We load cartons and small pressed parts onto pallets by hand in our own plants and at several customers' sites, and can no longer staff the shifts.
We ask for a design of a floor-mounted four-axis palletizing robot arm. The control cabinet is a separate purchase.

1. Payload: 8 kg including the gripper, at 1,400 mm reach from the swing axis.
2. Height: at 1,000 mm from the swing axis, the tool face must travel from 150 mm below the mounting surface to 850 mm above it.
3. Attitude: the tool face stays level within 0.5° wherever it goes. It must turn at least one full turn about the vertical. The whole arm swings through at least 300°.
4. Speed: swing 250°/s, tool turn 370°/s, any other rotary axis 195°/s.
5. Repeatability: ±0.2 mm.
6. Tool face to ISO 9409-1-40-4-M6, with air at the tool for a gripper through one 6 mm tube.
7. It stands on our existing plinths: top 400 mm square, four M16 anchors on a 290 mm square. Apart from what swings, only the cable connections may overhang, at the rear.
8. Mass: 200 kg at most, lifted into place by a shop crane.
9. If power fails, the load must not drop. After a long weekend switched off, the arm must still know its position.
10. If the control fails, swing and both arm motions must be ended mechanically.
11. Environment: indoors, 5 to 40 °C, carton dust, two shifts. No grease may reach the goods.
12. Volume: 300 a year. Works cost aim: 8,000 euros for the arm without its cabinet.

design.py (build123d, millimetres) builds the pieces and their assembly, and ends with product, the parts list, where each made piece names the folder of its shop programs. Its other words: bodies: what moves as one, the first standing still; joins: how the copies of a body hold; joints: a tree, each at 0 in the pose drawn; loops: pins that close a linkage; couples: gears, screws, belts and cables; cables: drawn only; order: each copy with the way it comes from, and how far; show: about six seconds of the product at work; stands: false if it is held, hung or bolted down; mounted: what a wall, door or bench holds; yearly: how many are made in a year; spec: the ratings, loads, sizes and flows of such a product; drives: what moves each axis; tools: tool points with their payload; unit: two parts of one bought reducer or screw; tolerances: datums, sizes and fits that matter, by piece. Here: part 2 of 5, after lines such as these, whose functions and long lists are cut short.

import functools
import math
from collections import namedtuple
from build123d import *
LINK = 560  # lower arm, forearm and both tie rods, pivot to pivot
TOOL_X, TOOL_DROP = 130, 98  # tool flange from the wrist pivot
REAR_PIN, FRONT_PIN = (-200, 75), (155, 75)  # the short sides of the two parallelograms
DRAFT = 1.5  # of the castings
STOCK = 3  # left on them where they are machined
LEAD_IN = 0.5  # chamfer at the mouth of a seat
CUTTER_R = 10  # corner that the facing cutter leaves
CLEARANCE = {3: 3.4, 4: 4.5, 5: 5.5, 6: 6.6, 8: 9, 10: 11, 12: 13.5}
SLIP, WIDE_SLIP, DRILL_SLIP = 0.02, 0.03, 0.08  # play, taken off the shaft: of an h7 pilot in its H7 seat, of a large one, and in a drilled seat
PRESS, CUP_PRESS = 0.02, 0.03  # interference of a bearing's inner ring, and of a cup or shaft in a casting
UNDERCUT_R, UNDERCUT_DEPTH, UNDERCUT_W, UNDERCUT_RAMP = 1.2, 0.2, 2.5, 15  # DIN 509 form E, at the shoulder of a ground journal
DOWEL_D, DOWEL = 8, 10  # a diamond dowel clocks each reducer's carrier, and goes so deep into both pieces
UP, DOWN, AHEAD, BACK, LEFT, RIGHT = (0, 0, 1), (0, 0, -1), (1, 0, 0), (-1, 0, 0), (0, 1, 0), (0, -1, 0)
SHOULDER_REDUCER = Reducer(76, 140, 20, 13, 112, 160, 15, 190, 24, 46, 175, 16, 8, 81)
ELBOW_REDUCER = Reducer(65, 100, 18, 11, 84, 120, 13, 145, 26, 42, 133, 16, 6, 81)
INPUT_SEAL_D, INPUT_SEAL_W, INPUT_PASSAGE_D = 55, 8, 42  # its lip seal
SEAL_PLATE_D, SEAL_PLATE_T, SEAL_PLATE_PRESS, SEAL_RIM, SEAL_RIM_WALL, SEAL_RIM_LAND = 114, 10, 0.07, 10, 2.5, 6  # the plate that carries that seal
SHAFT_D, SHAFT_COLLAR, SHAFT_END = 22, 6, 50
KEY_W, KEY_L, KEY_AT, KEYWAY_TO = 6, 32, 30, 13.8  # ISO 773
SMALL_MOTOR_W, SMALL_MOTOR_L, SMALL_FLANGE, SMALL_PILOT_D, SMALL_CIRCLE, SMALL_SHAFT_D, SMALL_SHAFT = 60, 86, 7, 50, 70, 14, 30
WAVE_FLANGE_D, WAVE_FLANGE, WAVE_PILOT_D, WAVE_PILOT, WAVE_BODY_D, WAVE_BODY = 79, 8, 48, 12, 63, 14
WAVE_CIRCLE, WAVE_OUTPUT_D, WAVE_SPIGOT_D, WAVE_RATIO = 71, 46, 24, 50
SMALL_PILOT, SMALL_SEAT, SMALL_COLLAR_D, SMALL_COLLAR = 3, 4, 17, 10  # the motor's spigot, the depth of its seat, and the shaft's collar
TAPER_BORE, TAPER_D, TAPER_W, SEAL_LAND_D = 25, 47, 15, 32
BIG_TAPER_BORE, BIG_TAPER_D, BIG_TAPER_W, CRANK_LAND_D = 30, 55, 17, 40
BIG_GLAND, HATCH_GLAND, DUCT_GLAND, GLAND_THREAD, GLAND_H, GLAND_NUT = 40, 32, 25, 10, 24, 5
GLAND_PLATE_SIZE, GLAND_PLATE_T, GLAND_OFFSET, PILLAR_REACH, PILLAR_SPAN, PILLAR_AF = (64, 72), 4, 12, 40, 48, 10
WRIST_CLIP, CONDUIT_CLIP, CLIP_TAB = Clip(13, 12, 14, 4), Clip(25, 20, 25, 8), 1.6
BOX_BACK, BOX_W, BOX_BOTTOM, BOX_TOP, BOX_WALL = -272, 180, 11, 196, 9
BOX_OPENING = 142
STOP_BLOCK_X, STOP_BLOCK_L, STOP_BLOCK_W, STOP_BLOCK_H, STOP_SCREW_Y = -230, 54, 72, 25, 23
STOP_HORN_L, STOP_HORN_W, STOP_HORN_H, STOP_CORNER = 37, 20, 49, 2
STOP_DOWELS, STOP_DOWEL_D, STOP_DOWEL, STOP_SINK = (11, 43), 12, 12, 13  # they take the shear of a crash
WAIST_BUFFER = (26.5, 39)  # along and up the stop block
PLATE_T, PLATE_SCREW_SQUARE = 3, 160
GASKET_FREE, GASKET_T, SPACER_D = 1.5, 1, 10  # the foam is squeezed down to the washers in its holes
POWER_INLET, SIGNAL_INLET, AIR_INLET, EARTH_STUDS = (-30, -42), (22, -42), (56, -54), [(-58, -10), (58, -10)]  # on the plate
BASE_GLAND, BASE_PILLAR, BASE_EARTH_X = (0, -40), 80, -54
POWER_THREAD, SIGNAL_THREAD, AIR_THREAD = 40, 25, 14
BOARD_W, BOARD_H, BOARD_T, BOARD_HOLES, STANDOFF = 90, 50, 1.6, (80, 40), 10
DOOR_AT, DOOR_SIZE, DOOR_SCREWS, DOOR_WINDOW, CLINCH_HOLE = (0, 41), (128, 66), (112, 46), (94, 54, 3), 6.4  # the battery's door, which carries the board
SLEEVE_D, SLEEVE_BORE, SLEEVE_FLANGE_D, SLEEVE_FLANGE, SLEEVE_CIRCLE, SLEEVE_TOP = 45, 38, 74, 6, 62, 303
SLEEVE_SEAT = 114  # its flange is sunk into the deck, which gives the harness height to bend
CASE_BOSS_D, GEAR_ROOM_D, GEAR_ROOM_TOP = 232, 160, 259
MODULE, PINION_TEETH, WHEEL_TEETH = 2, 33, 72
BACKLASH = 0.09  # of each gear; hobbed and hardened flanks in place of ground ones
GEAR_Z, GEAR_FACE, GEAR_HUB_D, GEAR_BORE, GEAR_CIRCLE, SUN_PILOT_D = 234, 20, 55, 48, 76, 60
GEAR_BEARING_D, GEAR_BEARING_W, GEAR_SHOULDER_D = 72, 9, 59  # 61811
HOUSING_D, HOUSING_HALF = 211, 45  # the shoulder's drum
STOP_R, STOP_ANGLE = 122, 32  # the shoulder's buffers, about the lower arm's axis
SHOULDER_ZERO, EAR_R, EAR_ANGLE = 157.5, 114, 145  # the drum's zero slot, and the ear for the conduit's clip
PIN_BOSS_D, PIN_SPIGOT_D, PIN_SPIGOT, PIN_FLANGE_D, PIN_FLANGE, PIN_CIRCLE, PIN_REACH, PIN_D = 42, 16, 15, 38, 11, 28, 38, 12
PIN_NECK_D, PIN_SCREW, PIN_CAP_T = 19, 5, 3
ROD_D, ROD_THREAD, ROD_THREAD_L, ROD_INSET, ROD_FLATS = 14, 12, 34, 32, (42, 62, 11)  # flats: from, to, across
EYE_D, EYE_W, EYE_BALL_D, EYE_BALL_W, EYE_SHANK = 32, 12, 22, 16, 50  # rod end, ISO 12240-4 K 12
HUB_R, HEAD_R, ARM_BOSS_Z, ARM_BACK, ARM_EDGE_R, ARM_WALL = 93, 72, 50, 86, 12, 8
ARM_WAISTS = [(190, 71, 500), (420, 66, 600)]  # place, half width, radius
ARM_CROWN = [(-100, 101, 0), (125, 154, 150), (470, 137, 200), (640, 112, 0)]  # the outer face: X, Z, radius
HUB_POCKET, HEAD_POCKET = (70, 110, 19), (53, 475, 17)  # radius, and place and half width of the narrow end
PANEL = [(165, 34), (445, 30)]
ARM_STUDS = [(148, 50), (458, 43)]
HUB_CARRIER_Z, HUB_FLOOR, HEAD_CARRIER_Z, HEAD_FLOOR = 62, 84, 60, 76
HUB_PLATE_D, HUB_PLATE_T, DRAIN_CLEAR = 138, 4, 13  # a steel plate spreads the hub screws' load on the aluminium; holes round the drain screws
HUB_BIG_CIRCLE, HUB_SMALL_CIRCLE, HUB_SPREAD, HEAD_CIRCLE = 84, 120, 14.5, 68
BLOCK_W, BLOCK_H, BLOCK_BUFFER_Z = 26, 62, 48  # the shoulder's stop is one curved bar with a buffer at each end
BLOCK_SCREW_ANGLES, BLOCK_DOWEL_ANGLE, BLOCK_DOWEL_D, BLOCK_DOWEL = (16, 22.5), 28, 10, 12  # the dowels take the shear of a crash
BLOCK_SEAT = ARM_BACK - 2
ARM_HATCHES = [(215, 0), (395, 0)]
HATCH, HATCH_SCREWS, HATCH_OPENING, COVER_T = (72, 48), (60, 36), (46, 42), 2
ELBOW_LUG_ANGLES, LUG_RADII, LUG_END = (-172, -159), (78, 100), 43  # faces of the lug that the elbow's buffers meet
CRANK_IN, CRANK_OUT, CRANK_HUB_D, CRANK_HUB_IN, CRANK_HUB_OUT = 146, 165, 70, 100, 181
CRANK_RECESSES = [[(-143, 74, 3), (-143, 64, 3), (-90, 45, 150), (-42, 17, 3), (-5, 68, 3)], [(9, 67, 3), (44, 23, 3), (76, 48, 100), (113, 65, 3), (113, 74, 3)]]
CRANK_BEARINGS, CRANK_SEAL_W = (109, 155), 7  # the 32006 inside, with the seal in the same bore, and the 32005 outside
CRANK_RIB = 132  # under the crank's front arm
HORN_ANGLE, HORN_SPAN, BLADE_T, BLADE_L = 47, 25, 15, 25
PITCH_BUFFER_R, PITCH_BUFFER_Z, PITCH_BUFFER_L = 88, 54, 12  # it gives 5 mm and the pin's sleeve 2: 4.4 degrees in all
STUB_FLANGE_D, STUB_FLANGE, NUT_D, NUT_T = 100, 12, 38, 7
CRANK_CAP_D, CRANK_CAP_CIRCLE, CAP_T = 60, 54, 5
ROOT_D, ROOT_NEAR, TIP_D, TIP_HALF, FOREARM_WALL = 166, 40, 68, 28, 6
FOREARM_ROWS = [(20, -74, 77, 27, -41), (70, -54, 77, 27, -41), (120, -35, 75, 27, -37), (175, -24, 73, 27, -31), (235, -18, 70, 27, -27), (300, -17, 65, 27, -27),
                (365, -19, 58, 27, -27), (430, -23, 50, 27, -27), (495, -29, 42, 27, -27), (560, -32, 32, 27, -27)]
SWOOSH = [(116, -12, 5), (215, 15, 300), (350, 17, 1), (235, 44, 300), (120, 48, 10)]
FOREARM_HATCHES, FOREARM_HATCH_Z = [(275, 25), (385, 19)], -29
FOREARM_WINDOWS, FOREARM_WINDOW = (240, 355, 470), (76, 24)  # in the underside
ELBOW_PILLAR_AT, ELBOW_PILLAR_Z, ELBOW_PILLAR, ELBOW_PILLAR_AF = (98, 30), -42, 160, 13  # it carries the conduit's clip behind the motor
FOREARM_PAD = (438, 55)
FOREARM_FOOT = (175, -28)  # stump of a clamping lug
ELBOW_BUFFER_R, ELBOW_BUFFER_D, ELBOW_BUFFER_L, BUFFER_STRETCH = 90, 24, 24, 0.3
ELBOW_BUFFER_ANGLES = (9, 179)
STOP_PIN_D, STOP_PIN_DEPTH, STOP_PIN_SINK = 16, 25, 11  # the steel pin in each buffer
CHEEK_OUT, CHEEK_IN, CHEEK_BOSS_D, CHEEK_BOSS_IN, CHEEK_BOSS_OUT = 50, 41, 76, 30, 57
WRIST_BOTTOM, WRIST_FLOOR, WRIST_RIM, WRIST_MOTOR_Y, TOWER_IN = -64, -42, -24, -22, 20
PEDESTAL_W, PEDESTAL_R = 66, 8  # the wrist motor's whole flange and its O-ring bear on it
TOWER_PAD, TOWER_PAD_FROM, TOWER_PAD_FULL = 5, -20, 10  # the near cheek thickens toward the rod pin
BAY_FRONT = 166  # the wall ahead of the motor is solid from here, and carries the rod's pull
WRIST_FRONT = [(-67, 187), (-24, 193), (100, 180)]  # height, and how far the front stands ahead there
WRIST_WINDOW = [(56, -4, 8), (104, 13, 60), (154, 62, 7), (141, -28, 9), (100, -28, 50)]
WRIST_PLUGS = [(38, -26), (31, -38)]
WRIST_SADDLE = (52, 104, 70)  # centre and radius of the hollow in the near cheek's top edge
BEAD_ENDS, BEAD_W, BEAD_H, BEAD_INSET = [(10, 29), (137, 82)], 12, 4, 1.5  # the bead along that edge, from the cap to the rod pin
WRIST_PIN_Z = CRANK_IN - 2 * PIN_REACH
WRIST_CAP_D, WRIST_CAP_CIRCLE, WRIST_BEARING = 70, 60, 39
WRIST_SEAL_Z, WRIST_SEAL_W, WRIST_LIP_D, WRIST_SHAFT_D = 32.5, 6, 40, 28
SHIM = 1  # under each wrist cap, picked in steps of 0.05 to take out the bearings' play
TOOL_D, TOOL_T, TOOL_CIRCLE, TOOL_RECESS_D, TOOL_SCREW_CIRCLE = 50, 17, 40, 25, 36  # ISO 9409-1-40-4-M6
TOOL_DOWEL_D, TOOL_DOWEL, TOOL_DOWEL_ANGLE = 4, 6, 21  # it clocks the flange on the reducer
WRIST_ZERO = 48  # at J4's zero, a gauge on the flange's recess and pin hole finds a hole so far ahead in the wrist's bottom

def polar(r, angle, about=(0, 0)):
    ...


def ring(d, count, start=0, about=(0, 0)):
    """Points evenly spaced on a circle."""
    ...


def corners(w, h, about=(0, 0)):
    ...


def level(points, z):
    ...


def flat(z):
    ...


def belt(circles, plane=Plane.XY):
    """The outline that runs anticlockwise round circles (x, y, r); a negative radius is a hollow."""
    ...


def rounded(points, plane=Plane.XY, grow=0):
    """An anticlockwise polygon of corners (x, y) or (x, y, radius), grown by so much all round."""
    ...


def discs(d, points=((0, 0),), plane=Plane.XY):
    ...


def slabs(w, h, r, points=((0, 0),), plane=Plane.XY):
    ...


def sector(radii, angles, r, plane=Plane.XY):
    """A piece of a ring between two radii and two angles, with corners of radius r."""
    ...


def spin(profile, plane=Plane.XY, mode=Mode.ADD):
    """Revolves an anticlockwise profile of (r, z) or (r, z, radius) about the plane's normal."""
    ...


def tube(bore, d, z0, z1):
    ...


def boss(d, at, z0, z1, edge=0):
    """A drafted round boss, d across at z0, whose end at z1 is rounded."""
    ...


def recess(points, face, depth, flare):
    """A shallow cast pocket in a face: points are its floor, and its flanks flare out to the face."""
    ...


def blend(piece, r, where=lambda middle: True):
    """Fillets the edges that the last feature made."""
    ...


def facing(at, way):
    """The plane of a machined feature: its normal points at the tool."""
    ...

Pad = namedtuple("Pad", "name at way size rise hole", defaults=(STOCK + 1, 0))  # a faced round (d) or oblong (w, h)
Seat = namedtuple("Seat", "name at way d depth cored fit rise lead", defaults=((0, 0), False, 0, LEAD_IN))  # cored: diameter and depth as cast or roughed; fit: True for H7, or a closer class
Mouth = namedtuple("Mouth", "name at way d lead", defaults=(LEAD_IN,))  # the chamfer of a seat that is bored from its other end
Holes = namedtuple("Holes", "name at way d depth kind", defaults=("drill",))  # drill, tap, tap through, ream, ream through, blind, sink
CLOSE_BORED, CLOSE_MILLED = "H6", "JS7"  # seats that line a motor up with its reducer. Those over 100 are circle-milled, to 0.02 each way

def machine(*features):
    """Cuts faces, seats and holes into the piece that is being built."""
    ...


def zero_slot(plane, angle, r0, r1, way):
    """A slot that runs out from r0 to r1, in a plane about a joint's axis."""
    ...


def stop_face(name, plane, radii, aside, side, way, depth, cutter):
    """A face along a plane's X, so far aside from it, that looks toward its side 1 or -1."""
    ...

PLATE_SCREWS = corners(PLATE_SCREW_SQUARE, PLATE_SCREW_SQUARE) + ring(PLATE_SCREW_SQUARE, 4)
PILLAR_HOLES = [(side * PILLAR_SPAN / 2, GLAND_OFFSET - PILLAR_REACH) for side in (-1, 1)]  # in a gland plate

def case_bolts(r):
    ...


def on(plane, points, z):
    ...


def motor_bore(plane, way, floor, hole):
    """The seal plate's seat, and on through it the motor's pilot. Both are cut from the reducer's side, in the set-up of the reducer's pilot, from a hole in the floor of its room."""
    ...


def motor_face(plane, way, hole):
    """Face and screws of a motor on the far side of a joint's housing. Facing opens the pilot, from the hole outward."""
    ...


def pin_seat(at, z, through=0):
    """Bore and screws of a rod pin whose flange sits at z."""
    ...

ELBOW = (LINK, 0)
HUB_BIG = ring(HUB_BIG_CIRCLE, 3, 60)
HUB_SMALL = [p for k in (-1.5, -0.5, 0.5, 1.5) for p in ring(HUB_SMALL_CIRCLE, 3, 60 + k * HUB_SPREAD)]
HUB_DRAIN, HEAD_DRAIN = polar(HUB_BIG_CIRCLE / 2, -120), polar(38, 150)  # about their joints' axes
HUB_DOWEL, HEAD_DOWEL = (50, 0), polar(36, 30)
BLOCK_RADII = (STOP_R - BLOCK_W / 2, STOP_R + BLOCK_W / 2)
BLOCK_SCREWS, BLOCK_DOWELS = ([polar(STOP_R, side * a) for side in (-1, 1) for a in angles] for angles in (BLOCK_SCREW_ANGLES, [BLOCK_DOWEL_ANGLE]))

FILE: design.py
ARM_INSIDE = [
    Pad("hub face", (0, 0, ARM_BOSS_Z), DOWN, 2 * HUB_R + 4),
    Seat("shoulder carrier pilot", (0, 0, ARM_BOSS_Z), DOWN, SHOULDER_REDUCER.nose_d, HUB_CARRIER_Z - ARM_BOSS_Z, fit=True),
    Pad("head face", (*ELBOW, ARM_BOSS_Z), DOWN, 2 * HEAD_R + 4),
    Seat("elbow carrier pilot", (*ELBOW, ARM_BOSS_Z), DOWN, ELBOW_REDUCER.nose_d, HEAD_CARRIER_Z - ARM_BOSS_Z, fit=True),
    Holes("shoulder carrier dowel", [(*HUB_DOWEL, HUB_CARRIER_Z)], DOWN, DOWEL_D, DOWEL, "ream"),
    Holes("elbow carrier dowel", [(LINK + HEAD_DOWEL[0], HEAD_DOWEL[1], HEAD_CARRIER_Z)], DOWN, DOWEL_D, DOWEL, "ream"),
    zero_slot(flat(ARM_BOSS_Z), SHOULDER_ZERO - 90, 80, HUB_R + 2, DOWN),
    zero_slot(Plane((*ELBOW, ARM_BOSS_Z)), 0, 60, HEAD_R + 2, DOWN),
    Pad("block seat", (121, 0, BLOCK_SEAT), DOWN, (52, 172)),
    *(Pad("block seat's end", (*polar(STOP_R - 4, side * (STOP_ANGLE - 2)), BLOCK_SEAT), DOWN, 40) for side in (-1, 1)),
    Holes("block screws", level(BLOCK_SCREWS, BLOCK_SEAT), DOWN, 8, 20, "tap"),
    Holes("block dowels", level(BLOCK_DOWELS, BLOCK_SEAT), DOWN, BLOCK_DOWEL_D, BLOCK_DOWEL, "ream"),
    *(Pad("hatch face", (*p, BLOCK_SEAT), DOWN, (HATCH[0] + 12, HATCH[1] + 12)) for p in ARM_HATCHES),
    Holes("hatch screws", [q for p in ARM_HATCHES for q in level(corners(*HATCH_SCREWS, p), BLOCK_SEAT)], DOWN, 4, 12, "tap through"),
    Holes("M12 holes", level(HUB_BIG, HUB_CARRIER_Z), DOWN, CLEARANCE[12], HUB_FLOOR + STOCK - HUB_CARRIER_Z),
    Holes("M8 holes", level(HUB_SMALL, HUB_CARRIER_Z), DOWN, CLEARANCE[8], HUB_FLOOR + STOCK - HUB_CARRIER_Z),
    Holes("M10 holes", level(ring(HEAD_CIRCLE, 6, 0, ELBOW), HEAD_CARRIER_Z), DOWN, CLEARANCE[10], HEAD_FLOOR + STOCK - HEAD_CARRIER_Z),
]
ARM_OUTSIDE = [
    Seat("screw face", (0, 0, ARM_BACK + ARM_WALL), UP, HUB_PLATE_D + 1, ARM_BACK + ARM_WALL - HUB_FLOOR, (126, 7), rise=3),
    Seat("stub shaft pilot", (*ELBOW, ARM_BACK + ARM_WALL), UP, STUB_FLANGE_D, ARM_BACK + ARM_WALL - HEAD_FLOOR, (90, 15), True, 3),
    Holes("drain port", [(*HUB_DRAIN, HUB_FLOOR)], UP, 6, HUB_FLOOR - HUB_CARRIER_Z, "tap through"),
    Holes("elbow drain port", [(LINK + HEAD_DRAIN[0], HEAD_DRAIN[1], HEAD_FLOOR)], UP, 6, HEAD_FLOOR - HEAD_CARRIER_Z, "tap through"),
    Holes("clamp holes", level([polar(77, a) for a in (-8, 8)], ARM_BACK + ARM_WALL), UP, 4, 8, "tap"),
]


def arm_outline(inset, z):
    side = [(x, half + r, -r - inset) for x, half, r in ARM_WAISTS]
    return belt([(0, 0, HUB_R - inset), *((x, -y, r) for x, y, r in side), (*ELBOW, HEAD_R - inset), *side[::-1]], flat(z))


def arm_crown(drop):
    """The arm's side view, with its outer face lowered by drop."""
    first, last = ARM_CROWN[0][0], ARM_CROWN[-1][0]
    return rounded([(first, 0), (last, 0), *((x, z - drop, r) for x, z, r in ARM_CROWN[::-1])], Plane.XZ)


@functools.cache
def lower_arm_skin():
    with BuildPart() as arm:
        extrude(arm_outline(0, ARM_BACK), 80, taper=DRAFT)
        extrude(arm_crown(0), 120, both=True, mode=Mode.INTERSECT)
        fillet([e for e in arm.edges() if e.bounding_box().min.Z > ARM_BACK + 5 and abs((e @ 0).Y + (e @ 1).Y) + abs((e @ 0.5).Y) > 1 or e.bounding_box().min.Z > ARM_BACK + 5 and e.bounding_box().size.X > 1], ARM_EDGE_R)
        (x0, z0, _), (x1, z1, _) = ARM_CROWN[1:3]
        face = Plane((0, 0, z0 - x0 * (z1 - z0) / (x1 - x0)), (x1 - x0, 0, z1 - z0), (z0 - z1, 0, x1 - x0))
        outline = [(x, -half, 20) for x, half in PANEL] + [(x, half, 20) for x, half in PANEL[::-1]]
        recess(outline, face, 3, 6)
        for x, half in ARM_STUDS:
            for y in (-half, half):
                spin([(0, -5), (10, -5), (10, -1.5), (8.5, 1.5), (0, 1.5)], Plane(face.from_local_coords((x, y, 0)), face.x_dir, face.z_dir))
        for at, r in (((0, 0), HUB_R), (ELBOW, HEAD_R)):
            spin([(0, ARM_BOSS_Z - STOCK), (r - 1, ARM_BOSS_Z - STOCK), (r, ARM_BACK), (0, ARM_BACK)], Plane((*at, 0)))
        extrude(sector(BLOCK_RADII, (-STOP_ANGLE, STOP_ANGLE), 3, facing((0, 0, ARM_BACK), DOWN)), 2 + STOCK, taper=5)
        for p in ARM_HATCHES:
            extrude(slabs(HATCH[0] + 3, HATCH[1] + 3, 7, plane=facing((*p, ARM_BACK), DOWN)), 2 + STOCK, taper=5)
        # the lug that the elbow's buffers meet, and its web to the head
        under, faces = facing((*ELBOW, ARM_BACK), DOWN), [-a for a in ELBOW_LUG_ANGLES[::-1]]
        extrude(sector(LUG_RADII, faces, 2, under), ARM_BACK - LUG_END, taper=1)
        extrude(sector((HEAD_R - 6, LUG_RADII[0] + 6), (faces[0] + 0.5, faces[1] - 0.5), 2, under), ARM_BACK - ARM_BOSS_Z - 2, taper=1)
    return arm.part


@functools.cache
def lower_arm_room():
    """The hollow of the shank, open at both pockets and at two hatches."""
    floor = ARM_BACK + ARM_WALL
    with BuildPart() as room:
        extrude(arm_outline(ARM_WALL + 1, floor), 70)
        extrude(arm_crown(ARM_WALL + 2), 120, both=True, mode=Mode.INTERSECT)
        extrude(slabs(470, 200, 0, [(275, 0)]), 200, mode=Mode.INTERSECT)
        extrude(slabs(40, 58, 10, [(115, -52), (115, 52)], flat(floor)), 19, mode=Mode.SUBTRACT)
        for (r, x, half), at, sign, depth, pilot in ((HUB_POCKET, (0, 0), 1, HUB_FLOOR, 126), (HEAD_POCKET, ELBOW, -1, HEAD_FLOOR, 90)):
            extrude(belt([(*at, r), (x, -sign * half, 8), (x, sign * half, 8)], flat(floor)), 66)
            spin([(0, depth + STOCK), (pilot / 2, depth + STOCK), (pilot / 2 + 1, floor), (0, floor)], Plane((*at, 0)))
        extrude(slabs(*HATCH_OPENING, 10, ARM_HATCHES, flat(floor)), -30)
    return room.part


def make_lower_arm():
    with BuildPart() as arm:
        add(lower_arm_skin())
        add(lower_arm_room(), mode=Mode.SUBTRACT)
        machine(*ARM_INSIDE, *ARM_OUTSIDE)
    return arm.part


# ================================================================ bell crank
CRANK_MID, CRANK_SEAL_Z = (CRANK_IN + CRANK_OUT) / 2, CRANK_HUB_IN + CRANK_SEAL_W + LEAD_IN
CRANK_CUP_BACK, HORN = CRANK_BEARINGS[0] + BIG_TAPER_W, flat(LUG_END).rotated((0, 0, HORN_ANGLE))
CRANK_OUTSIDE = [
    Pad("hub face", (0, 0, CRANK_HUB_OUT), UP, CRANK_HUB_D + 4),
    Seat("outer bearing seat", (0, 0, CRANK_HUB_OUT), UP, TAPER_D - CUP_PRESS, CRANK_HUB_OUT - CRANK_BEARINGS[1], fit=True),
    Seat("shoulder", (0, 0, CRANK_BEARINGS[1]), UP, 41, CRANK_BEARINGS[1] - CRANK_CUP_BACK),
    Holes("cap screws", level(ring(CRANK_CAP_CIRCLE, 6), CRANK_HUB_OUT), UP, 3, 9, "tap"),
    *(Pad("pin face", (*p, CRANK_OUT), UP, PIN_BOSS_D + 6) for p in (REAR_PIN, FRONT_PIN)),
    *(f for p in (REAR_PIN, FRONT_PIN) for f in pin_seat(p, CRANK_OUT, CRANK_OUT - CRANK_IN + STOCK)),
]
CRANK_INSIDE = [
    Pad("hub face", (0, 0, CRANK_HUB_IN), DOWN, CRANK_HUB_D + 4),
    Seat("inner bearing seat", (0, 0, CRANK_HUB_IN), DOWN, BIG_TAPER_D - CUP_PRESS, CRANK_CUP_BACK - CRANK_HUB_IN, fit=True),
    Seat("cage relief", (0, 0, CRANK_CUP_BACK), DOWN, 48, 3, (41, 4)),
    *(stop_face("blade", HORN, (LUG_RADII[0] - 14, LUG_RADII[1] + 12), BLADE_T / 2, side, DOWN, BLADE_L, 2 * CUTTER_R) for side in (-1, 1)),
    Pad("pin face", (*REAR_PIN, CRANK_IN), DOWN, PIN_BOSS_D + 6),
    Pad("pin face", (*FRONT_PIN, CRANK_IN), DOWN, PIN_BOSS_D + 2, CRANK_IN - CRANK_RIB + 1),
]
BLADE_SEATS = [Plane(HORN.from_local_coords((PITCH_BUFFER_R, side * BLADE_T / 2, PITCH_BUFFER_Z - LUG_END)), UP, HORN.y_dir * side) for side in (-1, 1)]
BLADE_STUDS = Holes("buffer studs", [tuple(BLADE_SEATS[0].origin)], tuple(BLADE_SEATS[0].z_dir), 6, BLADE_T, "tap through")


@functools.cache
def crank_skin():
    with BuildPart() as crank:
        half, end = (CRANK_OUT - CRANK_IN) / 2 - 0.5, PIN_BOSS_D / 2
        under, top = (150, -105, -158), (-22, 1586, -1500)
        extrude(belt([(0, 0, 24), under, (*FRONT_PIN, end), top, (*REAR_PIN, end), (-205, -207, -260)], flat(CRANK_MID)), half, taper=2 * DRAFT)
        fillet(crank.faces().sort_by(Axis.Z)[-1].edges(), 3)
        for p in (REAR_PIN, FRONT_PIN):
            boss(PIN_BOSS_D + 1, p, CRANK_MID, CRANK_OUT + STOCK)
        mirror(about=flat(CRANK_MID))
        for outline in CRANK_RECESSES:
            recess(outline, flat(CRANK_MID + half), 4, 4)
        r = CRANK_HUB_D / 2
        spin([(0, CRANK_HUB_IN - STOCK), (r - 2.5, CRANK_HUB_IN - STOCK), (r, CRANK_MID), (r - 2, CRANK_HUB_OUT + STOCK), (0, CRANK_HUB_OUT + STOCK)])
        blend(crank, 3)
        for z in (CRANK_IN - 4, CRANK_MID + 2):
            boss(18, (4, -r), CRANK_MID, z, 1.5)
        # On the inner side a rib stiffens the front arm, and the horn reaches over the lower arm's head to the forearm's buffers
        rib = [(0, 0, 19), (*under[:2], under[2] - 4.5), (130, 73, 14), (*top[:2], top[2] - 4.5), (20, 60, 18)]
        extrude(belt(rib, flat(CRANK_RIB)), CRANK_IN + 2 - CRANK_RIB, taper=-2 * DRAFT)
        extrude(sector(LUG_RADII, (-HORN_SPAN / 2, HORN_SPAN / 2), 3, HORN), CRANK_MID - LUG_END, taper=-1)
    return crank.part


def make_bell_crank():
    with BuildPart() as crank:
        add(crank_skin())
        machine(*CRANK_OUTSIDE, *CRANK_INSIDE, BLADE_STUDS)
    return crank.part


# ================================================================ forearm
TIP = (LINK, 0)
ELBOW_SEAT, ELBOW_FLOOR, ELBOW_PILOT = HEAD_CARRIER_Z - ELBOW_REDUCER.seat, -12, 24
STARTING_HOLE = 20  # drilled where a cutter must go through solid metal
ELBOW_BUFFERS = [polar(ELBOW_BUFFER_R, angle) for angle in ELBOW_BUFFER_ANGLES]
ELBOW_PORT = (-8, ROOT_D / 2 - 3, -8)  # grease goes in behind the reducer and comes out through its carrier
FOREARM_NEAR = [
    Pad("ring face", (0, 0, ROOT_NEAR), UP, 2 * ELBOW_BUFFER_R + 36, hole=130),
    Seat("case recess", (0, 0, ROOT_NEAR), UP, 149, ROOT_NEAR - ELBOW_SEAT, (142, 19)),
    Seat("case pilot", (0, 0, ELBOW_SEAT), UP, ELBOW_REDUCER.case_d, ELBOW_PILOT, (113, ELBOW_PILOT), CLOSE_MILLED),
    *motor_bore(Plane.XY, UP, ELBOW_SEAT - ELBOW_PILOT, STARTING_HOLE),
    Holes("case screws", level(case_bolts(ELBOW_REDUCER), ELBOW_SEAT), UP, 6, 16, "tap"),
    Holes("stop pin seats", level(ELBOW_BUFFERS, ROOT_NEAR), UP, STOP_PIN_D, STOP_PIN_DEPTH, "sink"),
    Holes("stop pin screws", level(ELBOW_BUFFERS, ROOT_NEAR - STOP_PIN_DEPTH), UP, 6, 14, "tap"),
    zero_slot(flat(ROOT_NEAR), 90, 70, ROOT_D / 2 + 3, UP),
    Pad("tip face", (*TIP, TIP_HALF), UP, TIP_D + 6),
    Seat("shaft bore", (*TIP, TIP_HALF), UP, WRIST_SHAFT_D, 2 * TIP_HALF + STOCK + 1, fit=True),
]
FOREARM_FAR = [
    *motor_face(Plane.XY, DOWN, STARTING_HOLE),
    Pad("pillar face", (*ELBOW_PILLAR_AT, ELBOW_PILLAR_Z), DOWN, 30),
    Holes("pillar", [(*ELBOW_PILLAR_AT, ELBOW_PILLAR_Z)], DOWN, CONDUIT_CLIP.screw, 18, "tap"),
    Pad("tip face", (*TIP, -TIP_HALF), DOWN, TIP_D + 6),
    *(Pad("hatch face", (*p, FOREARM_HATCH_Z), DOWN, (HATCH[0] + 12, HATCH[1] + 12)) for p in FOREARM_HATCHES),
    Holes("hatch screws", [q for p in FOREARM_HATCHES for q in level(corners(*HATCH_SCREWS, p), FOREARM_HATCH_Z)], DOWN, 4, 10, "tap through"),
]


def grease_port(at, way):
    return [Holes("port face", [(at[0], at[1] + 4 * way[1], at[2])], way, 16, 4, "sink"), Holes("grease port", [at], way, 8, 12, "tap"), Holes("grease way", [at], way, 5, 30)]


FOREARM_UNDER = [Pad("tip pad", (LINK, -TIP_D / 2 + 1, 0), RIGHT, 30), Pad("clamping pad", (*FOREARM_FOOT, 0), RIGHT, 30)]
FOREARM_TOP = [Pad("pad", (*FOREARM_PAD, 0), LEFT, 30), *grease_port(ELBOW_PORT, LEFT)]


def forearm_section(row, wall=0):
    x, bottom, top, near, far = row
    bottom, top, near, far, r = bottom + wall, top - wall, near - wall, far + wall, 10 - wall
    lean = math.tan(math.radians(2 * DRAFT))
    return rounded([(bottom, 0), (bottom - far * lean, far, r), (top + far * lean, far, r), (top, 0), (top - near * lean, near, r), (bottom + near * lean, near, r)], Plane.YZ.offset(x))


@functools.cache
def forearm_skin():
    with BuildPart() as forearm:
        loft([forearm_section(row) for row in FOREARM_ROWS])
        recess(SWOOSH, flat(FOREARM_ROWS[0][3]), 2, 3)
        r = ROOT_D / 2
        spin([(0, -HOUSING_HALF - STOCK), (r - 0.5, -HOUSING_HALF - STOCK), (r + 1, 0), (r - 0.5, ROOT_NEAR + STOCK), (0, ROOT_NEAR + STOCK)])
        for p in ELBOW_BUFFERS:
            boss(30, p, 0, ROOT_NEAR + STOCK)
        boss(30, ELBOW_BUFFERS[1], 0, -12, 4)
        boss(26, ELBOW_PILLAR_AT, 0, ELBOW_PILLAR_Z - STOCK)
        for z in (-1, 1):
            boss(TIP_D + 1, TIP, 0, z * (TIP_HALF + STOCK))
        for at, way in ((FOREARM_PAD, LEFT), (FOREARM_FOOT, RIGHT)):
            spin([(0, -10), (13, -10), (12, 2), (0, 2)], facing((*at, 0), way))
        for p in FOREARM_HATCHES:
            extrude(slabs(HATCH[0] + 3, HATCH[1] + 3, 7, plane=facing((*p, FOREARM_HATCH_Z + 6), DOWN)), 6 + STOCK, taper=5)
    return forearm.part


@functools.cache
def forearm_room():
    """The hollow of the beam, open at the windows in its underside and at two hatches."""
    with BuildPart() as room:
        loft([forearm_section(row, FOREARM_WALL + 0.5) for row in FOREARM_ROWS])
        extrude(slabs(404, 200, 0, [(316, 0)]), 60, both=True, mode=Mode.INTERSECT)
        extrude(slabs(*FOREARM_WINDOW, 8, [(x, 0) for x in FOREARM_WINDOWS], facing((0, 0, 0), RIGHT)), 48)
        extrude(slabs(*HATCH_OPENING, 10, FOREARM_HATCHES, flat(-10)), -40)
    return room.part


@functools.cache
def elbow_room():
    # The cored seat of the elbow reducer
    with BuildPart() as room:
        spin([(0, ELBOW_FLOOR), (55, ELBOW_FLOOR, 4), (56.5, ELBOW_SEAT + STOCK), (71, ELBOW_SEAT + STOCK), (71, ROOT_NEAR + STOCK), (70, 62), (0, 62)])
    return room.part


def make_forearm():
    with BuildPart() as forearm:
        add(forearm_skin())
        add([forearm_room(), elbow_room()], mode=Mode.SUBTRACT)
        machine(*FOREARM_NEAR, *FOREARM_FAR, *FOREARM_UNDER, *FOREARM_TOP)
    return forearm.part


# ================================================================ wrist
WRIST_AXIS = Plane((TOOL_X, 0, 0), AHEAD, LEFT)  # z is the height over the wrist pivot
WAVE_BOLTS = ring(WAVE_CIRCLE, 8, 22.5 + 30)
WAVE_SEAT, SMALL_STEP, BORING_STOCK = WRIST_BOTTOM + WAVE_FLANGE, WRIST_MOTOR_Y - SMALL_SEAT, 0.6
WAVE_BORE = (WAVE_PILOT_D - BORING_STOCK, SMALL_STEP - WAVE_SEAT + 1)  # the reducer's pilot, as it is roughed from below


def cheek_cuts(way):
    side = way[2]
    return [Pad("cap face", (0, 0, side * CHEEK_BOSS_OUT), way, CHEEK_BOSS_D + 4, hole=30),
            Seat("bearing seat", (0, 0, side * CHEEK_BOSS_OUT), way, TAPER_D, CHEEK_BOSS_OUT - WRIST_SEAL_Z, (34, 30), True),
            Seat("seal's shoulder", (0, 0, side * WRIST_SEAL_Z), way, WRIST_LIP_D, WRIST_SEAL_Z - CHEEK_BOSS_IN + 2, (34, 30)),
            Holes("cap screws", level(ring(WRIST_CAP_CIRCLE, 6), side * CHEEK_BOSS_OUT), way, 4, 9, "tap")]

WRIST_NEAR = [
    *cheek_cuts(UP),
    Pad("pin face", (*FRONT_PIN, WRIST_PIN_Z), UP, PIN_BOSS_D + 6), *pin_seat(FRONT_PIN, WRIST_PIN_Z),
    Holes("plug faces", level(WRIST_PLUGS, CHEEK_BOSS_OUT), UP, 10, CHEEK_BOSS_OUT - CHEEK_OUT + 0.5, "sink"),
    Holes("fixture holes", level(WRIST_PLUGS, CHEEK_OUT - 0.5), UP, 5, CHEEK_OUT - CHEEK_IN + 1, "tap through"),
    Holes("tie hole", [(83, 20, CHEEK_OUT)], UP, 4, CHEEK_OUT - CHEEK_IN + TOWER_PAD),
]
AIR_OUTLET = (76, -34, -CHEEK_OUT + 1.5)
WRIST_FAR = [
    *cheek_cuts(DOWN),
    Holes("union face", [(*AIR_OUTLET[:2], -CHEEK_OUT - 1)], DOWN, 14, 2.5, "sink"),
    Holes("union screw", [AIR_OUTLET], DOWN, 5, CHEEK_OUT - CHEEK_IN, "tap through"),
]
WRIST_UNDER = [
    Pad("bottom face", (TOOL_X, WRIST_BOTTOM, 0), RIGHT, (150, 2 * CHEEK_OUT + 14), STOCK + 2),
    Seat("flange recess", (TOOL_X, WRIST_BOTTOM, 0), RIGHT, WAVE_FLANGE_D + 1, WAVE_FLANGE),
    Seat("reducer's bore", (TOOL_X, WAVE_SEAT, 0), RIGHT, *WAVE_BORE),
    Mouth("reducer pilot's mouth", (TOOL_X, WAVE_SEAT, 0), RIGHT, WAVE_PILOT_D),
    Holes("reducer screws", on(WRIST_AXIS, WAVE_BOLTS, WAVE_SEAT), RIGHT, 4, 10, "tap"),
    Holes("zero hole", [(TOOL_X + WRIST_ZERO, WRIST_BOTTOM, 0)], RIGHT, 6, 9, "ream"),
]
WRIST_TOP = [  # both pilots are bored in this set-up
    Pad("motor face", (TOOL_X, WRIST_MOTOR_Y, 0), LEFT, (PEDESTAL_W + 2, PEDESTAL_W + 2)),
    Seat("motor pilot", (TOOL_X, WRIST_MOTOR_Y, 0), LEFT, SMALL_PILOT_D, SMALL_SEAT, (40, SMALL_SEAT), CLOSE_BORED, lead=0.3),
    Seat("reducer pilot", (TOOL_X, SMALL_STEP, 0), LEFT, WAVE_PILOT_D, WAVE_BORE[1], WAVE_BORE, CLOSE_BORED, lead=0),
    Holes("motor screws", on(WRIST_AXIS, ring(SMALL_CIRCLE, 4, 45), WRIST_MOTOR_Y), LEFT, 4, 11, "tap"),
]


def wrist_plan(y, front, half, r):
    near, far = (front - (TOWER_IN - z) * math.tan(math.radians(1.2)) for z in (half, -half))
    return rounded([(-60, -half), (near, -half, r), (far, half, r), (-60, half)], facing((0, y, 0), LEFT))


def pedestal(mode=Mode.ADD):
    """The wrist motor's seat as it is cast."""
    extrude(slabs(PEDESTAL_W, PEDESTAL_W, PEDESTAL_R, plane=WRIST_AXIS.offset(WRIST_FLOOR)), WRIST_MOTOR_Y + STOCK - WRIST_FLOOR, mode=mode)


@functools.cache
def wrist_skin():
    with BuildPart() as wrist:
        low, hub, (*saddle, saddle_r) = WRIST_BOTTOM - STOCK, CHEEK_BOSS_D / 2 - 1, WRIST_SADDLE
        belly = [(0, 0, hub), (84, low + 50, 50), (200, low, 0)]
        near = belly + [(200, 0, 0), (151, 63, 31), (*saddle, -saddle_r)]
        far = belly + [(200, WRIST_RIM, 0), (104, WRIST_RIM + 30, -30)]
        extrude(belt(near, flat(TOWER_IN)), CHEEK_OUT - TOWER_IN, taper=DRAFT)
        fillet(wrist.faces().sort_by(Axis.Z)[-1].edges(), 3)
        extrude(belt([(x, -y, r) for x, y, r in far][::-1], facing((0, 0, TOWER_IN), DOWN)), CHEEK_OUT + TOWER_IN, taper=1)
        # the front wall sweeps down from the tower to the rim
        sweep_down = [(-TOWER_IN, WRIST_RIM - 4), (8, WRIST_RIM - 4), (8, WRIST_RIM - 0.5), (-TOWER_IN + 3, WRIST_RIM + 1, 16), (-TOWER_IN, WRIST_RIM + 30)]
        extrude(rounded(sweep_down, Plane((168, 0, 0), DOWN, AHEAD)), 30)
        loft([wrist_plan(y + (y < WRIST_BOTTOM) * -1, front, CHEEK_OUT + 0.5, 30) for y, front in WRIST_FRONT], ruled=True, mode=Mode.INTERSECT)
        pedestal()
        boss(CHEEK_BOSS_D, (0, 0), TOWER_IN + 20, CHEEK_BOSS_OUT + STOCK)
        blend(wrist, 3, lambda p: p.Z > CHEEK_OUT - 0.1)
        boss(CHEEK_BOSS_D - 2, (0, 0), -CHEEK_IN, -CHEEK_BOSS_OUT - STOCK)
        boss(PIN_BOSS_D, FRONT_PIN, CHEEK_IN, WRIST_PIN_Z + STOCK)
        with BuildPart() as bead:
            edge = saddle_r + BEAD_INSET
            outline = [(*BEAD_ENDS[0], BEAD_W / 2), (*saddle, edge + BEAD_W), (*BEAD_ENDS[1], BEAD_W / 2), (*saddle, -edge)]
            loft([belt([(x, y, r - draft) for x, y, r in outline], flat(CHEEK_OUT + z)) for z, draft in ((-BEAD_H, 0), (BEAD_H, 0.5))], ruled=True)
            fillet(bead.faces().sort_by(Axis.Z)[-1].edges(), 2)
    return wrist.part


@functools.cache
def wrist_room():
    """The fork and the motor's bay, with the window and the cored bearing holes."""
    with BuildPart() as room:
        loft([wrist_plan(y, front, CHEEK_IN, 14) for y, front in ((WRIST_FLOOR, 181), (WRIST_RIM, 183), (115, 170))], ruled=True)
        extrude(slabs(40, 200, 0, [(BAY_FRONT + 20, 40)], flat(-CHEEK_OUT)), 2 * CHEEK_OUT, mode=Mode.SUBTRACT)
        extrude(slabs(116, 100, 6, [(-2, -45)]), CHEEK_IN, both=True)
        pedestal(Mode.SUBTRACT)
        spin([(0, WRIST_BOTTOM + 6), (18.5, WRIST_BOTTOM + 6, 4), (19, 0), (0, 0)], WRIST_AXIS)
        thick = CHEEK_IN - TOWER_PAD
        extrude(rounded([(TOWER_PAD_FROM, CHEEK_IN), (TOWER_PAD_FULL, thick), (120, thick), (120, CHEEK_OUT), (TOWER_PAD_FROM, CHEEK_OUT)], Plane.YZ.offset(CHEEK_BOSS_D / 2 + 2)), 160, mode=Mode.SUBTRACT)
        for side in (-1, 1):
            extrude(discs(CHEEK_BOSS_D - 8, plane=flat(side * CHEEK_BOSS_IN)), side * 12, mode=Mode.SUBTRACT)
        spin([(0, -76), (16.5, -76), (17.5, TOWER_IN), (16.5, 76), (0, 76)])
        extrude(rounded(WRIST_WINDOW[::-1], flat(thick - 1)), 22 + TOWER_PAD, dir=UP)
    return room.part


def make_wrist_body():
    with BuildPart() as wrist:
        add(wrist_skin())
        add(wrist_room(), mode=Mode.SUBTRACT)
        machine(*WRIST_NEAR, *WRIST_FAR, *WRIST_UNDER, *WRIST_TOP)
    return wrist.part


# ================================================================ turned, milled and cut pieces
def chamfered(profile, size=LEAD_IN):
    """A profile whose corners marked (r, z, "c") are chamfered."""
    out = []
    for before, here, after in zip(profile[-1:] + profile[:-1], profile, profile[1:] + profile[:1]):
        if here[2:] == ("c",):
            out += [tuple(here[k] + (other[k] - here[k]) * size / math.dist(here[:2], other[:2]) for k in (0, 1)) for other in (before, after)]
        else:
            out.append(here)
    return out


def gear_teeth(teeth, plane):
    """Involute spur teeth, 20 degrees, with a tooth gap on +X."""
    pitch_r, involute = MODULE * teeth / 2, lambda a: math.tan(a) - a
    base_r, root_r, tip_r = pitch_r * math.cos(math.radians(20)), pitch_r - 1.25 * MODULE, pitch_r + MODULE
    gap = lambda r: math.degrees((math.pi * MODULE / 2 + BACKLASH) / 2 / pitch_r + involute(math.acos(min(base_r / r, 1))) - involute(math.radians(20)))
    radii = [root_r, pitch_r - 0.8 * MODULE, pitch_r, tip_r]
    with BuildSketch(plane) as sketch:
        with BuildLine():
            for k in range(teeth):
                a, b = 360 * k / teeth, 360 * (k + 1) / teeth
                up, down = [polar(r, a + gap(r)) for r in radii], [polar(r, b - gap(r)) for r in radii]
                Polyline(polar(root_r, a - gap(root_r)), *up[:2])
                ThreePointArc(*up[1:])
                ThreePointArc(up[-1], polar(tip_r, (a + b) / 2), down[-1])
                ThreePointArc(*down[:0:-1])
                Line(down[1], down[0])
        make_face()
    return sketch.sketch


GEAR_HUB, WHEEL_PILOT = GEAR_ROOM_TOP - GEAR_Z, 5  # to the bearing's shoulder; depth of the pilot
WHEEL_PROFILE = chamfered([(SUN_PILOT_D / 2, 0, "c"), (MODULE * (WHEEL_TEETH + 2) / 2, 0), (MODULE * (WHEEL_TEETH + 2) / 2, GEAR_FACE), (GEAR_SHOULDER_D / 2, GEAR_FACE), (GEAR_SHOULDER_D / 2, GEAR_HUB),
                           ((GEAR_HUB_D + PRESS) / 2, GEAR_HUB), ((GEAR_HUB_D + PRESS) / 2, GEAR_HUB + GEAR_BEARING_W, "c"), (GEAR_BORE / 2, GEAR_HUB + GEAR_BEARING_W, "c"), (GEAR_BORE / 2, WHEEL_PILOT), (SUN_PILOT_D / 2, WHEEL_PILOT)])
WHEEL_HOLES = [Holes("screw holes", level(ring(GEAR_CIRCLE, 6), GEAR_FACE), UP, CLEARANCE[5], GEAR_FACE),
               Holes("counterbores", level(ring(GEAR_CIRCLE, 6), GEAR_FACE), UP, 10, 5.5, "sink")]


def make_centre_gear():
    with BuildPart() as gear:
        spin(WHEEL_PROFILE)
        extrude(gear_teeth(WHEEL_TEETH, flat(-1)), GEAR_HUB + 12, mode=Mode.INTERSECT)
        machine(*WHEEL_HOLES)
    return gear.part


PINION_L, PINION_FACE, PINION_HUB_D = 45, GEAR_FACE + 4, 40
PINION_PROFILE = chamfered([(SHAFT_D / 2, 0, "c"), (MODULE * (PINION_TEETH + 2) / 2, 0), (MODULE * (PINION_TEETH + 2) / 2, PINION_FACE), (PINION_HUB_D / 2, PINION_FACE),
                            (PINION_HUB_D / 2, PINION_L, "c"), (SHAFT_D / 2, PINION_L, "c")])


def make_pinion():
    with BuildPart() as pinion:
        spin(PINION_PROFILE)
        extrude(gear_teeth(PINION_TEETH, flat(-1)), PINION_L + 2, mode=Mode.INTERSECT)
        extrude(slabs(KEYWAY_TO, KEY_W, 0, [(KEYWAY_TO / 2, 0)]), PINION_L, mode=Mode.SUBTRACT)
    return pinion.part


SLEEVE_L, SLEEVE_PILOT_R = SLEEVE_TOP - SLEEVE_SEAT, (SLEEVE_D + 1 - SLIP) / 2
SLEEVE_PROFILE = chamfered([(SLEEVE_BORE / 2, -SLEEVE_FLANGE, "c"), (SLEEVE_FLANGE_D / 2, -SLEEVE_FLANGE, "c"), (SLEEVE_FLANGE_D / 2, 0, "c"), (SLEEVE_PILOT_R, 0), (SLEEVE_PILOT_R, 8),
                            (SLEEVE_D / 2, 10), (SLEEVE_D / 2, SLEEVE_L - 3), (SLEEVE_D / 2 - 1, SLEEVE_L), (SLEEVE_BORE / 2, SLEEVE_L, "c")])
SLEEVE_HOLES = [Holes("screw holes", level(ring(SLEEVE_CIRCLE, 4, 45), -SLEEVE_FLANGE), DOWN, CLEARANCE[5], SLEEVE_FLANGE)]


def make_cable_sleeve():
    with BuildPart() as sleeve:
        spin(SLEEVE_PROFILE)
        machine(*SLEEVE_HOLES)
    return sleeve.part


STUB_SHOULDER, STUB_THREAD, STUB_END = CRANK_BEARINGS[0] - HEAD_FLOOR, CRANK_BEARINGS[1] + TAPER_W - 1 - HEAD_FLOOR, CRANK_HUB_OUT - 2 - HEAD_FLOOR
STUB_RELIEF, STUB_RELIEF_D, STUB_ROOT, STUB_STEP = 3, 22.6, STUB_FLANGE + 4, CRANK_BEARINGS[1] - 3 - HEAD_FLOOR
STUB_BIG_D, STUB_SEAT_D = BIG_TAPER_BORE - 0.01, TAPER_BORE - 0.01  # the cones slide, so that the nut sets them
STUB_JOURNALS = [(STUB_BIG_D, STUB_SHOULDER, STUB_STEP), (STUB_SEAT_D, STUB_STEP, STUB_THREAD - STUB_RELIEF)]  # diameter, shoulder and end


def filled_corner(d, z):
    """The corner between a shoulder and its journal, with the metal that the undercut's radius is turned from."""
    return [(d / 2 + UNDERCUT_R - UNDERCUT_DEPTH, z), (d / 2, z + UNDERCUT_R)]


def undercut(d, z):
    r, ramp = d / 2 - UNDERCUT_DEPTH, UNDERCUT_DEPTH / math.tan(math.radians(UNDERCUT_RAMP))
    spin([(r, z, UNDERCUT_R), (r + 2, z), (r + 2, z + UNDERCUT_W), (d / 2, z + UNDERCUT_W), (r, z + UNDERCUT_W - ramp)], mode=Mode.SUBTRACT)


STUB_PROFILE = chamfered([(0, 0), ((STUB_FLANGE_D - WIDE_SLIP) / 2, 0, "c"), ((STUB_FLANGE_D - WIDE_SLIP) / 2, STUB_FLANGE, "c"), (CRANK_LAND_D / 2 + 4, STUB_FLANGE), (CRANK_LAND_D / 2, STUB_ROOT),
                          (CRANK_LAND_D / 2, STUB_SHOULDER, "c"), *filled_corner(STUB_BIG_D, STUB_SHOULDER), (STUB_BIG_D / 2, STUB_STEP, "c"), *filled_corner(STUB_SEAT_D, STUB_STEP), (STUB_SEAT_D / 2, STUB_THREAD - STUB_RELIEF),
                          (STUB_RELIEF_D / 2, STUB_THREAD - STUB_RELIEF), (STUB_RELIEF_D / 2, STUB_THREAD), (TAPER_BORE / 2, STUB_THREAD), (TAPER_BORE / 2, STUB_END - 1), (TAPER_BORE / 2 - 1, STUB_END), (0, STUB_END)])
STUB_HOLES = [Holes("screw holes", level(ring(HEAD_CIRCLE, 6), 0), DOWN, CLEARANCE[10], STUB_FLANGE), Holes("drain hole", [(*HEAD_DRAIN, 0)], DOWN, DRAIN_CLEAR, STUB_FLANGE)]


def make_crank_shaft():
    with BuildPart() as shaft:
        spin(STUB_PROFILE)
        for d, shoulder, _ in STUB_JOURNALS:
            undercut(d, shoulder)
        machine(*STUB_HOLES)
    return shaft.part


SEAL_LAND_R, SEAL_BODY_R, SEAL_RIM_R, SEAL_PLATE_END = (SEAL_PLATE_D + SEAL_PLATE_PRESS) / 2, SEAL_PLATE_D / 2 - 0.2, SEAL_PLATE_D / 2 - SEAL_RIM_WALL, SEAL_RIM + SEAL_PLATE_T
SEAL_PLATE_PROFILE = chamfered([(SEAL_RIM_R, 0), (SEAL_LAND_R, 0, "c"), (SEAL_LAND_R, SEAL_RIM_LAND), (SEAL_BODY_R, SEAL_RIM_LAND + 1), (SEAL_BODY_R, SEAL_PLATE_END, "c"), (INPUT_PASSAGE_D / 2, SEAL_PLATE_END),
                                (INPUT_PASSAGE_D / 2, SEAL_RIM + INPUT_SEAL_W), (INPUT_SEAL_D / 2, SEAL_RIM + INPUT_SEAL_W), (INPUT_SEAL_D / 2, SEAL_RIM, "c"), (SEAL_RIM_R, SEAL_RIM)])


def make_seal_plate():
    """It closes the bore between motor and reducer. Only its thin rim presses, so that the motor's pilot keeps its size; z = 0 on the step that the grease's pressure holds it against."""
    with BuildPart() as plate:
        spin(SEAL_PLATE_PROFILE)
    return plate.part


WRIST_SHAFT_END, WRIST_BODY_D, WRIST_JOURNAL_D = WRIST_BEARING + TAPER_W - 1, WRIST_SHAFT_D + CUP_PRESS, TAPER_BORE + PRESS
WRIST_BODY_END, WRIST_SPACER = 1 - TIP_HALF, WRIST_BEARING - TIP_HALF
WRIST_SHAFT_PROFILE = chamfered([(0, -WRIST_SHAFT_END), (WRIST_JOURNAL_D / 2, -WRIST_SHAFT_END, "c"), (WRIST_JOURNAL_D / 2, WRIST_BODY_END), (WRIST_BODY_D / 2, WRIST_BODY_END, "c"), (WRIST_BODY_D / 2, TIP_HALF),
                                 (SEAL_LAND_D / 2, TIP_HALF), (SEAL_LAND_D / 2, WRIST_BEARING, "c"), (WRIST_JOURNAL_D / 2, WRIST_BEARING), (WRIST_JOURNAL_D / 2, WRIST_SHAFT_END, "c"), (0, WRIST_SHAFT_END)])
WRIST_DRAW_THREAD = Holes("draw thread", [(0, 0, -WRIST_SHAFT_END)], DOWN, 10, 16, "tap")
WRIST_SPACER_PROFILE = chamfered([(r, z, "c") for r, z in tube(WRIST_JOURNAL_D + 0.06, SEAL_LAND_D, 0, WRIST_SPACER)])


def make_wrist_shaft():
    """It is drawn into the forearm's tip up to its collar; the spacer bears on the tip's other side."""
    with BuildPart() as shaft:
        spin(WRIST_SHAFT_PROFILE)
        machine(WRIST_DRAW_THREAD)
    return shaft.part


def make_wrist_spacer():
    with BuildPart() as spacer:
        spin(WRIST_SPACER_PROFILE)
    return spacer.part


def cap_profile(d, spigot):
    """A pivot cap whose spigot enters the bearing seat."""
    r = (TAPER_D - 0.1) / 2
    return chamfered([(0, 0), (20, 0), (20, -spigot), (r, -spigot, "c"), (r, 0), (d / 2, 0), (d / 2, CAP_T, "c"), (0, CAP_T)])


CRANK_CAP_PROFILE = cap_profile(CRANK_CAP_D, 3)
CRANK_CAP_HOLES = [Holes("screw holes", level(ring(CRANK_CAP_CIRCLE, 6), CAP_T), UP, CLEARANCE[3], CAP_T),
                   Holes("grease port", [(0, 0, CAP_T)], UP, 5, CAP_T, "tap through")]
WRIST_CAP_PROFILE = cap_profile(WRIST_CAP_D, CHEEK_BOSS_OUT - WRIST_BEARING - TAPER_W - SHIM)
WRIST_CAP_HOLES = [Holes("screw holes", level(ring(WRIST_CAP_CIRCLE, 6), CAP_T), UP, CLEARANCE[4], CAP_T)]


def make_crank_cap():
    with BuildPart() as cap:
        spin(CRANK_CAP_PROFILE)
        machine(*CRANK_CAP_HOLES)
    return cap.part


def make_wrist_cap():
    with BuildPart() as cap:
        spin(WRIST_CAP_PROFILE)
        machine(*WRIST_CAP_HOLES)
    return cap.part


PIN_SHOULDER, PIN_END = PIN_REACH - EYE_BALL_W / 2, PIN_REACH + EYE_BALL_W / 2 - 0.5
PIN_PROFILE = chamfered([(0, -PIN_SPIGOT), ((PIN_SPIGOT_D - SLIP) / 2, -PIN_SPIGOT, "c"), ((PIN_SPIGOT_D - SLIP) / 2, 0), (PIN_FLANGE_D / 2, 0, "c"), (PIN_FLANGE_D / 2, PIN_FLANGE, "c"),
                         (PIN_NECK_D / 2, PIN_FLANGE), (PIN_NECK_D / 2, PIN_SHOULDER - 4), (7.5, PIN_SHOULDER), ((PIN_D - SLIP) / 2, PIN_SHOULDER), ((PIN_D - SLIP) / 2, PIN_END, "c"), (0, PIN_END)])
PIN_HOLES = [Holes("screw holes", level(ring(PIN_CIRCLE, 4, 45), 0), DOWN, CLEARANCE[PIN_SCREW], PIN_FLANGE)]
PIN_THREAD = Holes("end screw", [(0, 0, PIN_END)], UP, 6, 12, "tap")


def make_rod_pin():
    with BuildPart() as pin:
        spin(PIN_PROFILE)
        machine(*PIN_HOLES, PIN_THREAD)
    return pin.part


PIN_CAP_PROFILE = chamfered([(0, -2), (PIN_SPIGOT_D / 2 - 0.05, -2, "c"), (PIN_SPIGOT_D / 2 - 0.05, 0), (PIN_FLANGE_D / 2, 0), (PIN_FLANGE_D / 2, PIN_CAP_T, "c"), (0, PIN_CAP_T)])
PIN_CAP_HOLES = [Holes("screw holes", level(ring(PIN_CIRCLE, 4, 45), PIN_CAP_T), UP, CLEARANCE[PIN_SCREW], PIN_CAP_T)]


def make_pin_cap():
    with BuildPart() as cap:
        spin(PIN_CAP_PROFILE)
        machine(*PIN_CAP_HOLES)
    return cap.part


STOP_PIN_R, STOP_PIN_SEAT = (STOP_PIN_D - DRILL_SLIP) / 2, ELBOW_BUFFER_L - STOP_PIN_SINK
STOP_PIN_PROFILE = chamfered([(CLEARANCE[6] / 2, -STOP_PIN_DEPTH), (STOP_PIN_R, -STOP_PIN_DEPTH, "c"), (STOP_PIN_R, ELBOW_BUFFER_L, "c"), (5.5, ELBOW_BUFFER_L), (5.5, STOP_PIN_SEAT), (CLEARANCE[6] / 2, STOP_PIN_SEAT)])


def make_elbow_stop_pin():
    """The buffer is stretched over it; z = 0 on the forearm's ring face."""
    with BuildPart() as pin:
        spin(STOP_PIN_PROFILE)
    return pin.part


ROD_L, ROD_RELIEF, ROD_RELIEF_D = LINK - 2 * ROD_INSET, 4, 9.4
ROD_END = [(0, 0), (ROD_THREAD / 2 - 1.2, 0), (ROD_THREAD / 2, 1.2), (ROD_THREAD / 2, ROD_THREAD_L), (ROD_RELIEF_D / 2, ROD_THREAD_L), (ROD_RELIEF_D / 2, ROD_THREAD_L + ROD_RELIEF), (ROD_D / 2, ROD_THREAD_L + ROD_RELIEF)]
ROD_PROFILE = ROD_END + [(r, ROD_L - z) for r, z in ROD_END[::-1]]


def make_tie_rod():
    """Right hand thread at z = 0, left hand at the other end: turning it levels the flange."""
    with BuildPart() as rod:
        spin(ROD_PROFILE)
        start, end, across = ROD_FLATS
        for z in ((start + end) / 2, ROD_L - (start + end) / 2):
            for way in (LEFT, RIGHT):
                extrude(slabs(ROD_D, end - start, 0, plane=facing((0, way[1] * across / 2, z), way)), 3, mode=Mode.SUBTRACT)
    return rod.part


TOOL_SCREWS = [polar(TOOL_SCREW_CIRCLE / 2, a + k) for a in (90, 180, 270) for k in (-15, 15)]
TOOL_RECESS, TOOL_SOCKET, TOOL_DOWEL_AT = 6, 4, polar(TOOL_SCREW_CIRCLE / 2, TOOL_DOWEL_ANGLE)
TOOL_PROFILE = chamfered([(0, TOOL_RECESS), (TOOL_RECESS_D / 2, TOOL_RECESS), (TOOL_RECESS_D / 2, 0, "c"), (TOOL_D / 2, 0, "c"), (TOOL_D / 2, TOOL_T, "c"), (WAVE_SPIGOT_D / 2, TOOL_T, "c"), (WAVE_SPIGOT_D / 2, TOOL_T - TOOL_SOCKET), (0, TOOL_T - TOOL_SOCKET)])
TOOL_HOLES = [Holes("tool screws", level(ring(TOOL_CIRCLE, 4, 45), 0), DOWN, 6, 10, "tap"),
              Holes("tool pin", [(TOOL_CIRCLE / 2, 0, 0)], DOWN, 6, 7, "ream"),
              Holes("dowel hole", [(*TOOL_DOWEL_AT, 0)], DOWN, TOOL_DOWEL_D, TOOL_T, "ream through"),
              Holes("screw holes", level(TOOL_SCREWS, 0), DOWN, CLEARANCE[4], TOOL_T),
              Holes("counterbores", level(TOOL_SCREWS, 0), DOWN, 7.5, 5, "sink")]


def make_tool_flange():
    with BuildPart() as flange:
        spin(TOOL_PROFILE)
        machine(*TOOL_HOLES)
    return flange.part


STOP_HOLES = [Holes("screw holes", [(STOP_BLOCK_L / 2, y, STOP_BLOCK_H) for y in (-STOP_SCREW_Y, STOP_SCREW_Y)], UP, CLEARANCE[12], STOP_BLOCK_H),
              Holes("counterbores", [(STOP_BLOCK_L / 2, y, STOP_BLOCK_H) for y in (-STOP_SCREW_Y, STOP_SCREW_Y)], UP, 20, STOP_SINK, "sink")]
STOP_DOWEL_HOLES = Holes("dowel holes", [(x, 0, 0) for x in STOP_DOWELS], DOWN, STOP_DOWEL_D, STOP_DOWEL + 1, "ream")
STOP_STUDS = Holes("buffer studs", [(WAIST_BUFFER[0], -STOP_HORN_W / 2, WAIST_BUFFER[1])], RIGHT, 6, STOP_HORN_W, "tap through")


def make_waist_stop():
    with BuildPart() as stop:
        extrude(slabs(STOP_BLOCK_L, STOP_BLOCK_W, STOP_CORNER, [(STOP_BLOCK_L / 2, 0)]), STOP_BLOCK_H)
        extrude(slabs(STOP_HORN_L, STOP_HORN_W, STOP_CORNER, [(STOP_HORN_L / 2, 0)]), STOP_HORN_H)
        machine(*STOP_HOLES, STOP_DOWEL_HOLES, STOP_STUDS)
    return stop.part


BLOCK_CLEAR = Holes("screw holes", level(BLOCK_SCREWS, BLOCK_H), UP, CLEARANCE[8], BLOCK_H)
BLOCK_STUDS = [Holes("buffer stud", [(*polar(STOP_R, side * STOP_ANGLE), BLOCK_BUFFER_Z)], (*polar(1, side * (STOP_ANGLE + 90)), 0), 6, 9, "tap") for side in (-1, 1)]
BLOCK_DOWEL_HOLES = Holes("dowel holes", level(BLOCK_DOWELS, 0), DOWN, BLOCK_DOWEL_D + 0.1, BLOCK_DOWEL + 1, "ream")  # the dowels stand far apart, and only take shear


def block_outline():
    return sector(BLOCK_RADII, (-STOP_ANGLE, STOP_ANGLE), STOP_CORNER)


def make_shoulder_stop():
    """Drawn about the shoulder's axis; z = 0 on its seat."""
    with BuildPart() as stop:
        extrude(block_outline(), BLOCK_H, dir=UP)
        machine(BLOCK_CLEAR, *BLOCK_STUDS, BLOCK_DOWEL_HOLES)
    return stop.part


# Flat pieces: width, height, corner radius, thickness, holes as (diameter, points), and a window with its place
Flat = namedtuple("Flat", "w h r t holes window window_at", defaults=(None, (0, 0)))
PLATE_SIZE = BOX_W - 4
BASE_PILLARS = [(BASE_GLAND[0] + x, BASE_GLAND[1] + GLAND_OFFSET - y) for x, y in PILLAR_HOLES]
CONNECTOR_PLATE = Flat(PLATE_SIZE, PLATE_SIZE + 4, 6, PLATE_T, [(CLEARANCE[5], PLATE_SCREWS), (POWER_THREAD + 0.5, [POWER_INLET]), (SIGNAL_THREAD + 0.5, [SIGNAL_INLET]),
                                                               (AIR_THREAD + 0.5, [AIR_INLET]), (CLEARANCE[6], EARTH_STUDS + BASE_PILLARS), (CLINCH_HOLE, corners(*DOOR_SCREWS, DOOR_AT))], DOOR_WINDOW, DOOR_AT)
GASKET = Flat(PLATE_SIZE, PLATE_SIZE + 4, 6, GASKET_FREE, [(SPACER_D, PLATE_SCREWS)], (BOX_OPENING, BOX_OPENING, 12))
DOOR = Flat(*DOOR_SIZE, 6, PLATE_T, [(CLEARANCE[5], corners(*DOOR_SCREWS)), (4.2, corners(*BOARD_HOLES))])
DOOR_GASKET = Flat(*DOOR_SIZE, 6, GASKET_FREE, [(SPACER_D, corners(*DOOR_SCREWS))], DOOR_WINDOW)
HUB_PLATE = Flat(HUB_PLATE_D, HUB_PLATE_D, HUB_PLATE_D / 2, HUB_PLATE_T, [(CLEARANCE[12], HUB_BIG), (CLEARANCE[8], HUB_SMALL), (DRAIN_CLEAR, [HUB_DRAIN])])
GLAND_PLATE = Flat(*GLAND_PLATE_SIZE, 6, GLAND_PLATE_T, [(BIG_GLAND + 0.5, [(0, GLAND_OFFSET)]), (CLEARANCE[6], PILLAR_HOLES)])
